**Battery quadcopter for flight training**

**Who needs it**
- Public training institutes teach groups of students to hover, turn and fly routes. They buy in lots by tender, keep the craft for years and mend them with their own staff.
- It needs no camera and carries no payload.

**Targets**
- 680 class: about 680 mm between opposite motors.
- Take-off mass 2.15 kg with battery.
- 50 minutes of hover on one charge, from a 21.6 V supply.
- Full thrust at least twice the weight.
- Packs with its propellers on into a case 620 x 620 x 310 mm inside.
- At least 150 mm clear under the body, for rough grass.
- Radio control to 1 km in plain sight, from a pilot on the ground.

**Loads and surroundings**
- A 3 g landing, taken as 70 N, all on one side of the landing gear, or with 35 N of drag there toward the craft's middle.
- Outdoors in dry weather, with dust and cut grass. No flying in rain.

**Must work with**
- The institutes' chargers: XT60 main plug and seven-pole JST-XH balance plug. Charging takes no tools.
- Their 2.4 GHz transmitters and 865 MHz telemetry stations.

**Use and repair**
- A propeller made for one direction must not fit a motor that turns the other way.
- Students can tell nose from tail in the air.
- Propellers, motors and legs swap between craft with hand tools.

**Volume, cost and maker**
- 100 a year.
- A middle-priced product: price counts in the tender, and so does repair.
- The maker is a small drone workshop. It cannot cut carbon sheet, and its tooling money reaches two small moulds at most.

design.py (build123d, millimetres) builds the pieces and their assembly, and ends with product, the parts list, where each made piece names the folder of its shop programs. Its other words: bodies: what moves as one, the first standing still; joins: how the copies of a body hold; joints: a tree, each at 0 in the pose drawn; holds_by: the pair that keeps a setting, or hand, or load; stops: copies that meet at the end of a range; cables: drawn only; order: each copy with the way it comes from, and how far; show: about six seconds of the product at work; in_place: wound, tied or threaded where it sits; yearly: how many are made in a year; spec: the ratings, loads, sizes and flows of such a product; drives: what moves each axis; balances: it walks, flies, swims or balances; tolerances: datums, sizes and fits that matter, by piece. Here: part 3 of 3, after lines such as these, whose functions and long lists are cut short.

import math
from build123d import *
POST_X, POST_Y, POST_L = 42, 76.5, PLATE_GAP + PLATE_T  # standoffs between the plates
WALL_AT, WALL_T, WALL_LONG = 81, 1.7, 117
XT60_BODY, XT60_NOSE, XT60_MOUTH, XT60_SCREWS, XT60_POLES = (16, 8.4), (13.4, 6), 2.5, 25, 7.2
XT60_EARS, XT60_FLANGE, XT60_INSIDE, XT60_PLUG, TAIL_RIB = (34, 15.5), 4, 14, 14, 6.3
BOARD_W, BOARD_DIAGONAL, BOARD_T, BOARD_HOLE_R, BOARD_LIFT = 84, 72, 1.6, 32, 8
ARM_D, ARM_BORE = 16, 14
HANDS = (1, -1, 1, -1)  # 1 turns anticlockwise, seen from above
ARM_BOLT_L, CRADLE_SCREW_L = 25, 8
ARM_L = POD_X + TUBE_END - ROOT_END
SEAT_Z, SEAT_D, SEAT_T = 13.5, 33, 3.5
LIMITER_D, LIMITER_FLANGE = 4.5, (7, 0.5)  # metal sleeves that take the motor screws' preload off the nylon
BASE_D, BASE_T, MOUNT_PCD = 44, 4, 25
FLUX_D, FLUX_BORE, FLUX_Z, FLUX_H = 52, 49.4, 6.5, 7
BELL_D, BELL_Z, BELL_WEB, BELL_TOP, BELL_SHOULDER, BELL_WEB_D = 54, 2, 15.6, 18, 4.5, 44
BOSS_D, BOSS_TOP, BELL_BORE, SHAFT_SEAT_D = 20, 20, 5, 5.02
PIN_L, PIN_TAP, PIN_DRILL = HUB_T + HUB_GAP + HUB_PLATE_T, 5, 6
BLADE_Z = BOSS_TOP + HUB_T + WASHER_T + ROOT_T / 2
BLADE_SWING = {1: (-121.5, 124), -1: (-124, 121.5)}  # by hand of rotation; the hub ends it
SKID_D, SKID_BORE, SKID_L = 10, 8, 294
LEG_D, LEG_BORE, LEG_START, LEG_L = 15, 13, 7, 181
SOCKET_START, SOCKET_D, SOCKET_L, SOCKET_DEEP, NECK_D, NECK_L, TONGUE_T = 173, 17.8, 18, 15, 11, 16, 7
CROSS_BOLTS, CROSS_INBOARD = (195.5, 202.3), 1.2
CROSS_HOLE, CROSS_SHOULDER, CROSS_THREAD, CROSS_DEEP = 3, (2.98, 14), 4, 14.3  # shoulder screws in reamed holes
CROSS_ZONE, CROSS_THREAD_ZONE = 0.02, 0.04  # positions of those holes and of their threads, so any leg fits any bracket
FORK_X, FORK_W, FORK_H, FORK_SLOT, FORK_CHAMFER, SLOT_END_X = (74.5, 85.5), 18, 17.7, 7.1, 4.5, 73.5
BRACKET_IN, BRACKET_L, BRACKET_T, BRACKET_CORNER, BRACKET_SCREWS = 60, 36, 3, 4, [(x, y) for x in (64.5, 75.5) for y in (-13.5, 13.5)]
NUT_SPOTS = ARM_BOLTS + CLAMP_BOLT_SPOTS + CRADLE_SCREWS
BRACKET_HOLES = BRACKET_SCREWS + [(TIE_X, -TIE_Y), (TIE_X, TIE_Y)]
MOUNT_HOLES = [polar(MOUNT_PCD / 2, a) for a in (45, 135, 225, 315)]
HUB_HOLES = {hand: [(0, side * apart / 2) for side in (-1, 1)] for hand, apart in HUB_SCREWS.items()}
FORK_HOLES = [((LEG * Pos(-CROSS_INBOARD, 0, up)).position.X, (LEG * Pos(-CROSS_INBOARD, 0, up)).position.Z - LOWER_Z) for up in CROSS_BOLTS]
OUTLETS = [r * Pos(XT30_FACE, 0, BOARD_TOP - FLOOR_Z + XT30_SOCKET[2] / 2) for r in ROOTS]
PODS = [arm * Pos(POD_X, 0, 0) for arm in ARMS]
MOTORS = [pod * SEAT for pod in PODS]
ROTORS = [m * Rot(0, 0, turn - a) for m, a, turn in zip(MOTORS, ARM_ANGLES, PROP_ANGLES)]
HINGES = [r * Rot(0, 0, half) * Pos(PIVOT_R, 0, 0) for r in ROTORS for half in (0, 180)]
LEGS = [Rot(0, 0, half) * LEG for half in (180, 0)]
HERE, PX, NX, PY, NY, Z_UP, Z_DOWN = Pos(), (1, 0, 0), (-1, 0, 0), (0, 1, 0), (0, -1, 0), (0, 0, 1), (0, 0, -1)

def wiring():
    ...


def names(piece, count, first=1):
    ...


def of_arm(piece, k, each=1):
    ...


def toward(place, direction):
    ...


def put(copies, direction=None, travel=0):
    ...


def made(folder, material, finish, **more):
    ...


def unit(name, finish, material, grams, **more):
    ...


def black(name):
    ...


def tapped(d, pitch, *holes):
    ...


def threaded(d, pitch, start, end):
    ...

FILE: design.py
def upright(spots, z0, z1):
    return tapped(3, 0.5, *[((x, y, z0), (x, y, z1)) for x, y in spots])


def bracket_tolerances(side):
    zones = ((1 - FORK_W / 2, CROSS_ZONE), (FORK_SLOT / 2 + 1, CROSS_ZONE), (FORK_W / 2 - 1, CROSS_THREAD_ZONE))
    return {"features": [{"at": [side * x, y, z], "position": zone} for x, z in FORK_HOLES for y, zone in zones]}


def bracket_threads(side):
    return upright([(side * x, y) for x, y in BRACKET_HOLES], 0, -BRACKET_T) + tapped(2.5, 0.45, *[((side * x, CROSS_DEEP - FORK_W / 2, z), (side * x, FORK_W / 2, z)) for x, z in FORK_HOLES])


ALU, LAMINATE, BLACK, WHITE, CARBON = "aluminium 6061-T6", "phenolic laminate", "#17181a plastic", "#ecebe6 plastic", "#2a2a28 plastic"
BLACK_ALU = "#1b1b1d anodised aluminium"
COLLARS = names("Nose collar", 2) + names("Tail collar", 2)
RINGS = names("Smoked ring", 2) + ["Blue ring-1", "Amber ring-1"]
BLADES = names("CCW blade", 2) + names("CW blade", 2) + names("CCW blade", 2, 3) + names("CW blade", 2, 3)
BELLS, HUBS = ([f"{piece}-{n}" for n in (1, 2) for piece in pair] for pair in (("Bell", "CW bell"), ("Hub", "CW hub")))
CROSS_BOLT = "socket shoulder screw 3 x 14, M2.5"
BRACKETS = ["Left bracket-1", "Right bracket-1"]
ANTENNAS = ["Control antenna-1", "Telemetry antenna-1"]
STATOR = "wound stator 4605, 18 slots, 330 rpm/V, 25 V 400 W"


def arm_steps(k):
    """The speed controller's lamp plug and phase socket pass through the open tube, and come back the same way for a repair. The motor's face is levelled on a flat jig before the arm's bolts are tightened."""
    n, pod, motor = k + 1, PODS[k], MOTORS[k]
    out, back, above, below = toward(pod, PX), toward(pod, NX), toward(motor, Z_UP), toward(motor, Z_DOWN)
    bearing = lambda i: [f"Bearing outer ring-{2 * k + i}", f"Bearing inner ring-{2 * k + i}"]
    return [
        {"group": f"bell {n}", "steps": [put(BELLS[k]), put(f"Shaft-{n}", above, 25), put(f"Flux ring-{n}", below, 20), put(f"Magnet set-{n}", below, 20)]},
        {"group": f"motor {n}", "steps": [put(f"Motor base-{n}"), put(bearing(1), below, 10), put(f"Bearing spacer-{2 * k + 1}", above, 12), put(bearing(2), above, 10),
                                          put([f"Stator core-{n}", f"Stator winding-{n}"], above, 15), put(f"Bearing spacer-{2 * k + 2}", above, 6),
                                          put(f"@bell {n}", above, 25), put(f"Shim-{n}", below, 6), put(f"Clip-{n}", toward(ROTORS[k], NX), 35)]},
        {"group": f"lamp {n}", "steps": [put(f"Dome-{n}"), put(f"Arm lamp-{n}", back, 12), put(RINGS[k], back, 20), put(f"Lamp plug-{n}", back, 6)]},
        {"group": f"arm {n}", "steps": [put(f"Pod-{n}"), put(of_arm("Motor sleeve", k, 4), below, 30), put(f"Arm tube-{n}", back, 25),
                                        put(COLLARS[k], back, ARM_L + 5), put(f"Pinch nut-{n}", toward(pod, PY), 12), put(f"Pinch screw-{n}", toward(pod, NY), 20),
                                        put(f"Phase socket-{n}", back, ARM_L + 25), put(f"Arm clamp-{n}", toward(pod, Z_DOWN), 20), put(f"Speed controller-{n}", Z_DOWN, 10), put(f"Thermal pad-{n}", Z_DOWN, 5),
                                        {"put": [f"Phase plug-{n}"], "path": [[6.5 * v for v in out], [25 * v for v in toward(pod, Z_UP)]]},
                                        put(f"@motor {n}", above, 10), put(of_arm("Motor screw", k, 4), below, 30), put(f"@lamp {n}", out, 20), put(f"Dome screw-{n}", toward(pod, Z_DOWN), 12)]},
        put(f"@arm {n}", Z_UP, 30), put(f"Clamp cap-{n}", toward(pod, Z_UP), 20), put(of_arm("Arm bolt", k, 2), Z_UP, 35), put(f"Cradle screw-{n}", Z_UP, 15)]


def propeller_steps(k):
    n, above, washers = k + 1, toward(MOTORS[k], Z_UP), of_arm("Blade washer", k, 4)
    return [{"group": f"propeller {n}", "steps": [put(HUBS[k]), put(of_arm("Pivot pin", k, 2), toward(MOTORS[k], Z_DOWN), 15), put(washers[0::2], above, 10), put(BLADES[2 * k:2 * k + 2], above, 20),
                                                  put(of_arm("Friction ring", k, 2), above, 10), put(washers[1::2], above, 10), put(f"Hub plate-{n}", above, 10), put(of_arm("Pivot screw", k, 2), above, 12)]},
            put(f"@propeller {n}", above, 20), put(of_arm("Hub screw", k, 2), above, 20)]


def leg_steps(k):
    """The antenna's lead goes out through the tube's hole before the socket is bonded, and up into the body while the upper plate is still off."""
    n, leg = k + 1, LEGS[k]
    along, up = toward(leg, (0, 1, 0)), toward(leg, Z_UP)
    return [{"group": f"antenna {n}", "steps": [put(f"Antenna core-{n}"), put(ANTENNAS[k], PY, 5)]},
            {"group": f"leg {n}", "steps": [put(f"Tee-{n}"), put(f"Skid tube-{n}", along, 180), put(f"Leg tube-{n}", up, 30), put(of_arm("Tee nut", k, 4), toward(leg, (-1, 0, 0)), 10),
                                            put(of_arm("Tee screw", k, 4), toward(leg, (1, 0, 0)), 20), put(f"@antenna {n}", up, LEG_L), put(f"Leg socket-{n}", up, 20),
                                            put(f"Skid cap-{2 * k + 1}", along, 30), put(f"Skid cap-{2 * k + 2}", toward(leg, (0, -1, 0)), 30)]},
            put(f"@leg {n}", toward(leg, Z_DOWN), 40), put([f"Lower cross bolt-{n}", f"Upper cross bolt-{n}"], (0, -1, 0), 25)]


def fold(degrees):
    return {f"blade {i + 1}": degrees * (-1) ** i for i in range(8)}


def spin(turns):
    return {f"rotor {k + 1}": 360 * turns * hand for k, hand in enumerate(HANDS)}


product = {
    "name": "Training quadcopter",
    "yearly": 100,
    "pieces": {
        "Lower plate": made("lower_plate", ALU, BLACK_ALU),
        "Upper plate": made("upper_plate", ALU, BLACK_ALU),
        "Arm clamp": made("arm_clamp", "PA12", "#232624 plastic"),
        "Clamp cap": made("clamp_cap", "PA12", "#232624 plastic"),
        "Nose wall": made("nose_wall", "PA12", "#0b0b0c plastic"),
        "Side wall": made("side_wall", "PA12", "#0b0b0c plastic"),
        "Tail wall": made("tail_wall", "PA12", "#0b0b0c plastic"),
        "Light bar": made("light_bar", "PA12", WHITE),
        "Upper shell": made("upper_shell", "PA12", WHITE),
        "Lower shell": made("lower_shell", "PA12", WHITE),
        "Cap": made("cap", "PA12", WHITE),
        "Box": made("box", "PA12", "#dedacd plastic"),
        "Lid": made("lid", "PA12", "#dedacd plastic"),
        "Battery pad": made("battery_pad", "foam", "black rubber"),
        "Antenna core": made("antenna_core", "foam", "black rubber"),
        "Foam tape": made("foam_tape", "foam", "black rubber"),
        "Tray": made("tray", LAMINATE, BLACK),
        "GNSS stand": made("gnss_stand", "PA12", BLACK),
        "Power board": made("power_board", "FR4", "green"),
        "Pod": made("pod", "PA12", BLACK),
        "Nose collar": made("collar", "PA12", "#d8600f plastic"),
        "Tail collar": made("collar", "PA12", BLACK),
        "Smoked ring": made("lamp_ring", "acrylic", "#26282a plastic"),
        "Blue ring": made("lamp_ring", "acrylic", "#3d649c plastic"),
        "Amber ring": made("lamp_ring", "acrylic", "#6e5a20 plastic"),
        "Dome": made("dome", "PA12", "#26282a plastic"),
        "Motor base": made("motor_base", ALU, BLACK_ALU, threads=upright(MOUNT_HOLES, 0, BASE_T)),
        "Bell": made("bell", ALU, "#b0401f anodised aluminium", threads=upright(HUB_HOLES[1], BOSS_TOP, BELL_WEB)),
        "CW bell": made("cw_bell", ALU, "#b0401f anodised aluminium", threads=upright(HUB_HOLES[-1], BOSS_TOP, BELL_WEB)),

        "Flux ring": made("flux_ring", "mild steel S235", "zinc steel"),
        "Shaft": made("shaft", "stainless steel 420", "stainless steel"),
        "Bearing spacer": made("bearing_spacer", "brass C360", "brass"),
        "Hub": made("hub", ALU, BLACK_ALU),
        "CW hub": made("cw_hub", ALU, BLACK_ALU),
        "Pivot pin": made("pivot_pin", "stainless steel 303", "stainless steel", threads=tapped(2.5, 0.45, ((0, 0, PIN_L), (0, 0, PIN_L - PIN_TAP)))),
        "Hub plate": made("hub_plate", ALU, BLACK_ALU),
        "CCW blade": made("ccw_blade", "PA6-GF30", "#1e1f20 plastic"),
        "CW blade": made("cw_blade", "PA6-GF30", "#1e1f20 plastic"),
        "Left bracket": made("left_bracket", ALU, BLACK_ALU, threads=bracket_threads(-1)),
        "Right bracket": made("right_bracket", ALU, BLACK_ALU, threads=bracket_threads(1)),
        "Leg socket": made("leg_socket", ALU, BLACK_ALU),
        "Tee": made("tee", "PA12", BLACK),
        "Arm tube": unit(f"carbon fibre tube {ARM_D} x {ARM_BORE}, {ARM_L} long, cut, drilled and notched by its supplier", CARBON, "carbon fibre", 19),
        "Motor sleeve": unit(f"flanged knurled compression limiter for M3, {LIMITER_D} x {SEAT_T}", BLACK_ALU, "aluminium", 0.1),
        "Leg tube": unit(f"black glass fibre tube {LEG_D} x {LEG_BORE}, {LEG_L} long, cut and drilled by its supplier", CARBON, "glass fibre", 15),
        "Skid tube": unit(f"carbon fibre tube {SKID_D} x {SKID_BORE}, {SKID_L} long", CARBON, "carbon fibre", 13),
        "Skid cap": unit("rubber end cap for 10 mm tube", "black rubber", "rubber EPDM", 3.5),
        "Stator core": unit(STATOR, "steel", "electrical steel", 28),
        "Stator winding": unit(STATOR, "copper", "copper", 19),
        "Magnet set": unit(f"set of 24 neodymium arc magnets N42SH on a comb, {FLUX_BORE} x 6", "nickel", "neodymium", 7.5),
        "Bearing outer ring": {"bought": "BEARING 685"},
        "Bearing inner ring": {"bought": "BEARING 685"},
        "Shim": unit("shim washer 5 x 7 x 0.3", "steel", "spring steel", 0.05),
        "Clip": {"bought": "DIN6799 4"},
        "Blade washer": unit("large nylon washer M4, 4.3 x 12 x 1, DIN 9021", BLACK, "PA6", 0.1),
        "Friction ring": {"bought": "ORING 4x1.5"},
        "Speed controller": unit("brushless speed controller 6S 35 A with aluminium heat spreader, current limit set to 11 A and a 20 mA output for an LED", "#20344e plastic", "FR4", 7),
        "Thermal pad": unit("self-adhesive thermal gap pad 26 x 13 x 1, 3 W/mK", "grey rubber", "silicone", 0.9),
        "Flight controller": unit("flight controller 5 V 2 W with gyroscopes, accelerometers, barometer and a separate failsafe processor", BLACK, "ABS", 37),
        "GNSS unit": unit("GNSS receiver 5 V with compass, patch antenna and buzzer", "#8a7a5e plastic", "FR4", 14),
        "Receiver": unit("diversity control receiver 2.4 GHz 5 V with two U.FL sockets", "#30343a plastic", "ABS", 5),
        "Telemetry radio": unit("telemetry radio 865 MHz 5 V 0.5 W with U.FL socket", "#30343a plastic", "ABS", 8),
        "Control antenna": unit("self-adhesive flexible dipole antenna 2.4 GHz with U.FL lead", BLACK, "PET", 1),
        "Telemetry antenna": unit("self-adhesive flexible dipole antenna 865 MHz with U.FL lead", BLACK, "PET", 1.4),
        "Battery": unit("lithium-ion battery pack 6S2P 21700, 21.6 V 9 Ah 194 Wh, 90 A cells, with 60 A slow fuse, thermistor, balance lead and a protection board that cuts charging only", "#2456a6 plastic", "lithium-ion cells", 860),
        "Battery strap": unit("back-to-back hook-and-loop strap 16 x 470 with pull tab", "black fabric", "fabric", 3),
        "Battery socket": unit("XT60E-M panel connector 60 A", "#e0b020 plastic", "PA6", 6, threads=upright([(side * XT60_SCREWS / 2, 0) for side in (-1, 1)], -WALL_T, -WALL_T - XT60_FLANGE)),
        "Battery plug": unit("XT60H-F plug 60 A", "#e0b020 plastic", "PA6", 5),
        "Balance plug": unit("JST-XH seven-pole plug", WHITE, "PA6", 0.6),
        "Arm connector": unit("XT30PW board connector, 30 A peak", "#e0b020 plastic", "PA6", 1.6),
        "Arm plug": unit("XT30U plug, 30 A peak", "#e0b020 plastic", "PA6", 1.4),
        "Phase socket": unit("MR30-F keyed three-pole socket, 15 A, 30 A peak", "#e0b020 plastic", "PA6", 1.3),
        "Phase plug": unit("MR30-M keyed three-pole plug, 15 A, 30 A peak", "#e0b020 plastic", "PA6", 1.2),
        "Lamp plug": unit("JST-SH two-pole plug", WHITE, "PA6", 0.05),
        "Arming button": unit("momentary push button 1 A, M7 x 0.75 bush", "#b02018 plastic", "PA6", 2, threads=threaded(7, 0.75, 3.5, -WALL_T)),
        "Button nut": unit("panel nut M7 x 0.75", "nickel", "brass", 0.7, threads=tapped(7, 0.75, ((0, 0, 0), (0, 0, 2)))),
        "Status lamp": {"bought": "LED 3"},
        "Arm lamp": unit("side-emitting 5 mm LED lamp, white, 20 mA, on a JST-SH socket", "clear", "acrylic", 0.3),
        "Damper": unit("rubber damper ball for 5 mm holes", "#4a90d0 rubber", "silicone", 0.5),
        "Grommet": unit("rubber grommet 12 x 9", "black rubber", "rubber EPDM", 0.4),
        "Standoff": {"bought": f"STANDOFF M3x{POST_L:g}"},
        "Board spacer": unit(f"round standoff M3 x {BOARD_LIFT}, tapped through", BLACK_ALU, "aluminium", 0.3, threads=upright([(0, 0)], 0, BOARD_LIFT)),
        "Insert": {"bought": "INSERT M2.5x4"},
        "Clamp bolt": black("ISO7380 M3x35"),
        "Tie bolt": black("ISO7380 M3x35"),
        "Arm bolt": unit(f"flanged button socket screw M3 x {ARM_BOLT_L}", "blackened steel", "steel", 1.6, threads=threaded(3, 0.5, 0, -ARM_BOLT_L)),
        "Cradle screw": black(f"ISO7380 M3x{CRADLE_SCREW_L}"),
        "Clamp nut": {"bought": "CLINCH M3"},
        "Spacer screw": black("ISO7380 M3x5"),
        "Board screw": black("ISO7380 M3x5"),
        "Bracket screw": black("ISO7380 M3x5"),
        "Shell screw": {"bought": "ISO7380 M3x10"},
        "Box screw": black("ISO7380 M3x16"),
        "Lid screw": black("ISO10642 M2.5x6"),
        "Motor screw": black("ISO4762 M3x8"),
        "Pivot screw": unit("flanged button socket screw M2.5 x 4", "blackened steel", "steel", 0.3, threads=threaded(2.5, 0.45, 0, -4)),
        "Hub screw": black("ISO7380 M3x16"),
        "Pinch screw": black("ISO7380 M2.5x10"),
        "Pinch nut": black("ISO10511 M2.5"),
        "Tee screw": black("ISO7380 M2.5x10"),
        "Tee nut": black("ISO10511 M2.5"),
        **{name: unit(CROSS_BOLT, finish, "steel", 1.2, threads=threaded(2.5, 0.45, -CROSS_SHOULDER[1], -CROSS_SHOULDER[1] - CROSS_THREAD))
           for name, finish in (("Lower cross bolt", "blackened steel"), ("Upper cross bolt", "zinc steel"))},
        "Socket screw": black("ISO7380 M3x6"),
        **{name: black("TAPPING 2.2x6.5") for name in ("Stand screw", "Cap screw", "Dome screw")},
    },
    "bodies": {
        "frame": ["Lower plate-1"],
        **{f"rotor {k + 1}": [BELLS[k], HUBS[k]] + [copy for piece, each in (("Shaft", 1), ("Bearing spacer", 2), ("Flux ring", 1), ("Magnet set", 1), ("Shim", 1), ("Clip", 1), ("Hub plate", 1), ("Bearing inner ring", 2), ("Pivot pin", 2),
                                                                             ("Blade washer", 4), ("Friction ring", 2), ("Pivot screw", 2), ("Hub screw", 2)) for copy in of_arm(piece, k, each)] for k in range(4)},
        **{f"blade {i + 1}": [blade] for i, blade in enumerate(BLADES)},
    },
    "joins": [
        *[join for n in (1, 2, 3, 4) for join in (
            [COLLARS[n - 1], f"Pod-{n}", "clamp"], [f"Pod-{n}", f"Arm tube-{n}", "clamp"], [f"Pod-{n}", f"Arm tube-{n}", "snap"],
            [f"Speed controller-{n}", f"Arm clamp-{n}", "glue"], [f"Thermal pad-{n}", f"Speed controller-{n}", "glue"], [f"Arm lamp-{n}", f"Dome-{n}", "glue"], [f"Lamp plug-{n}", f"Arm lamp-{n}", "press"],
            [f"Phase socket-{n}", f"Pod-{n}", "glue"], [f"Phase plug-{n}", f"Phase socket-{n}", "press"], [f"Stator core-{n}", f"Motor base-{n}", "glue"],
            [f"Shaft-{n}", BELLS[n - 1], "press"], [f"Flux ring-{n}", BELLS[n - 1], "glue"], [f"Magnet set-{n}", f"Flux ring-{n}", "glue"], [f"Clip-{n}", f"Shaft-{n}", "snap"],
            [f"Arm connector-{n}", "Power board-1", "solder"], [f"Arm plug-{n}", f"Arm connector-{n}", "press"], [f"Damper-{n}", "Upper plate-1", "snap"], [f"Damper-{n}", "Tray-1", "snap"],
            [f"Insert-{n}", "Box-1", "press"], [f"Skid cap-{n}", f"Skid tube-{(n + 1) // 2}", "press"])],
        *[[copy, "Lower plate-1", "press"] for copy in names("Clamp nut", len(NUT_SPOTS)) + names("Standoff", 4)],
        *[[sleeve, f"Pod-{k + 1}", "press"] for k in range(4) for sleeve in of_arm("Motor sleeve", k, 4)],
        *[join for n in range(1, 9) for join in ([f"Bearing outer ring-{n}", f"Motor base-{(n + 1) // 2}", "press"], [f"Pivot pin-{n}", HUBS[(n - 1) // 2], "press"])],
        *[join for n in (1, 2) for join in ([f"Leg socket-{n}", f"Leg tube-{n}", "glue"], [f"Tee-{n}", f"Leg tube-{n}", "clamp"], [f"Tee-{n}", f"Skid tube-{n}", "clamp"],
                                            [f"Battery strap-{n}", "Battery-1", "tie"], [f"Grommet-{n}", "Upper plate-1", "snap"], [f"Battery pad-{n}", "Lower shell-1", "glue"],
                                            [ANTENNAS[n - 1], f"Antenna core-{n}", "glue"], [f"Antenna core-{n}", f"Leg tube-{n}", "press"])],
        ["Control antenna-2", "Cap-1", "glue"], ["Balance plug-1", "Box-1", "snap"],
        *[[f"Foam tape-{n + 1}", other, "glue"] for n, pair in enumerate([("Tray-1", "Flight controller-1")] * 2 + [("Upper plate-1", "Receiver-1"), ("Upper plate-1", "Telemetry radio-1"), ("GNSS stand-1", "GNSS unit-1")]) for other in pair],
        ["Light bar-1", "Nose wall-1", "glue"], ["Status lamp-1", "Light bar-1", "glue"], ["Battery plug-1", "Battery socket-1", "press"],
    ],
    "joints": [
        *[{"name": f"rotor {k + 1}", "type": "hinge", "on": "frame", "moves": f"rotor {k + 1}", "at": list(m.position), "axis": list(m.z_axis.direction)} for k, m in enumerate(MOTORS)],
        *[{"name": f"blade {i + 1}", "type": "hinge", "on": f"rotor {i // 2 + 1}", "moves": f"blade {i + 1}", "at": list((h * Pos(0, 0, BLADE_Z)).position), "axis": list(h.z_axis.direction),
           "range": list(BLADE_SWING[HANDS[i // 2]]), "holds_by": [f"Friction ring-{i + 1}", BLADES[i]]} for i, h in enumerate(HINGES)],
    ],
    "stops": [{"joint": f"blade {i + 1}", "at": end, "between": [blade, HUBS[i // 2]]} for i, blade in enumerate(BLADES) for end in BLADE_SWING[HANDS[i // 2]]],
    # 330 rpm/V gives 0.029 N m an ampere. Hover is 3,300 rpm and 0.12 N m. The speed controllers are set to stop at 11 A: 0.32 N m, 5,200 rpm and 13 N a rotor.
    "drives": [{"joint": f"rotor {n}", "by": [f"Stator core-{n}", f"Magnet set-{n}"], "rated": 0.3, "peak": 0.32, "speed": 31200, "brake": False} for n in (1, 2, 3, 4)],
    "balances": True,  # it flies
    "tolerances": {"Left bracket": bracket_tolerances(-1), "Right bracket": bracket_tolerances(1),
                   "Leg socket": {"features": [{"at": [-CROSS_INBOARD, 0, up - SOCKET_START], "position": CROSS_ZONE} for up in CROSS_BOLTS]}},
    # Rails
    #   VBAT 21.6 V (25.2 full), 10 A in hover, 44 A at full thrust: pack with its 60 A fuse, 12 AWG, XT60 plug and socket, 12 AWG pigtail, power board J1, shunts.
    #     Nothing but that fuse opens in flight: the flight controller watches voltage and current, warns, and lands.
    #     The pack is charged in place, at 4.5 A: the charger takes the XT60 plug and the JST-XH plug of the seven-core balance lead, both outside the box.
    #   Each arm, 11 A at full thrust: XT30 J2 to J5, short 16 AWG leads, speed controller on the lower plate.
    #     Behind its current limit: three 18 AWG phase leads through the tube, MR30 plug in the pod, stator.
    #   5 V 2 A from the board's fused step-down converter: J6, six-core lead, flight controller; it also reads the pack's voltage and current there.
    # Signals
    #   Flight controller to each speed controller: a twisted pair through a grommet, on a JST-GH plug. No encoders or brakes: commutation is by back-voltage.
    #   Flight controller to GNSS unit, receiver and telemetry radio: one JST-GH lead each, with their 5 V.
    #   U.FL leads: receiver to its antennas in the left leg and under the cap's roof; telemetry radio to its antenna in the right leg.
    #   Stop: the transmitter's kill switch, and on the ground the arming button on its twin lead, act on the failsafe processor, which cuts all four motor outputs
    #     even if the main processor hangs. The battery plug isolates everything.
    #   Status lamp, lit while the 5 V is up: a twin lead from J7. Arm lamps: two leads from their speed controller's LED output to a JST-SH plug in the dome.
    "cables": wiring(),
    "order": [
        put("Lower plate-1"), put(names("Clamp nut", len(NUT_SPOTS)), Z_DOWN, 10), put(names("Standoff", 4), Z_DOWN, 35), put(BRACKETS, Z_DOWN, 10), put(names("Bracket screw", 8), Z_UP, 10),
        put(names("Board spacer", 4), Z_UP, 10), put(names("Spacer screw", 4), Z_DOWN, 10),
        *[step for k in range(4) for step in arm_steps(k)],
        {"group": "board", "steps": [put("Power board-1"), put(names("Arm connector", 4), Z_UP, 10)]}, put("@board", Z_UP, 30), put(names("Board screw", 4), Z_UP, 10),
        *[{"put": [f"Arm plug-{k + 1}"], "path": [[6 * v for v in toward(outlet, PX)], [0, 0, 25]]} for k, outlet in enumerate(OUTLETS)],
        {"group": "nose wall", "steps": [put("Nose wall-1"), put("Light bar-1", (0, 1, 0), 10), put("Status lamp-1", (0, 1, 0), 10)]}, put("@nose wall", Z_UP, 40),
        {"group": "tail wall", "steps": [put("Tail wall-1"), put("Arming button-1", NY, 15), put("Button nut-1", PY, 10)]}, put("@tail wall", Z_UP, 40),
        put("Battery socket-1", NY, 15), put(names("Socket screw", 2), PY, 10), put(names("Side wall", 2), Z_UP, 40),
        put("Lower shell-1", Z_DOWN, 30), put(names("Battery pad", 2), Z_DOWN, 20),
        {"group": "box", "steps": [put("Box-1"), put(names("Insert", 4), Z_DOWN, 10)]}, put("@box", Z_DOWN, 30), put(names("Box screw", 4), Z_DOWN, 40),
        *leg_steps(0), *leg_steps(1),
        {"group": "deck", "steps": [put("Upper plate-1"), put(names("Grommet", 2), Z_UP, 10), put("GNSS stand-1", Z_UP, 10), put(names("Stand screw", 2), Z_DOWN, 10), put(names("Damper", 4), Z_UP, 10),
                                    put("Tray-1", Z_UP, 10), put(names("Foam tape", 5), Z_UP, 25), put(["Flight controller-1", "GNSS unit-1", "Receiver-1", "Telemetry radio-1"], Z_UP, 25)]},
        put("@deck", Z_UP, 20), put(names("Clamp bolt", 8) + names("Tie bolt", 4), Z_UP, 40),
        {"group": "canopy", "steps": [put("Upper shell-1"), put("Cap-1", Z_UP, 10), put(names("Cap screw", 4), Z_DOWN, 10), put("Control antenna-2", Z_DOWN, 40)]}, put("@canopy", Z_UP, 40), put(names("Shell screw", 4), Z_UP, 15),
        # The straps hang open from the lower plate from the first step on, and are closed here
        put("Battery-1", Z_DOWN, 30), {"put": names("Battery strap", 2), "in_place": "tied"}, put("Lid-1", Z_DOWN, 10), put(names("Lid screw", 4), Z_DOWN, 10),
        *[step for k in range(4) for step in propeller_steps(k)],
        put(["Battery plug-1", "Balance plug-1"], PY, 15),
    ],
    "show": [{"move": fold(80), "seconds": 1}, {"move": fold(0), "seconds": 1}, {"light": True, "seconds": 0.5},
             {"move": spin(1), "seconds": 1}, {"move": spin(9), "seconds": 3, "steady": True}],
    "spec": {"grams": 2150, "volts": 21.6, "watts": 210, "run_hours": 0.83,
             "loads": [{"on": "Lower plate-1", "newtons": 70, "way": [0, 0, -1]},  # a landing at 3 g
                       {"on": "Tee-1", "newtons": 70, "way": [0, 0, 1]},  # the same on one skid
                       {"on": "Tee-2", "newtons": 35, "way": [-1, 0, 0]},  # its sideways drag
                       {"on": "Motor base-1", "newtons": 19, "way": [0, 0, 1]}]},  # what the structure is sized for, above one rotor's full thrust
}
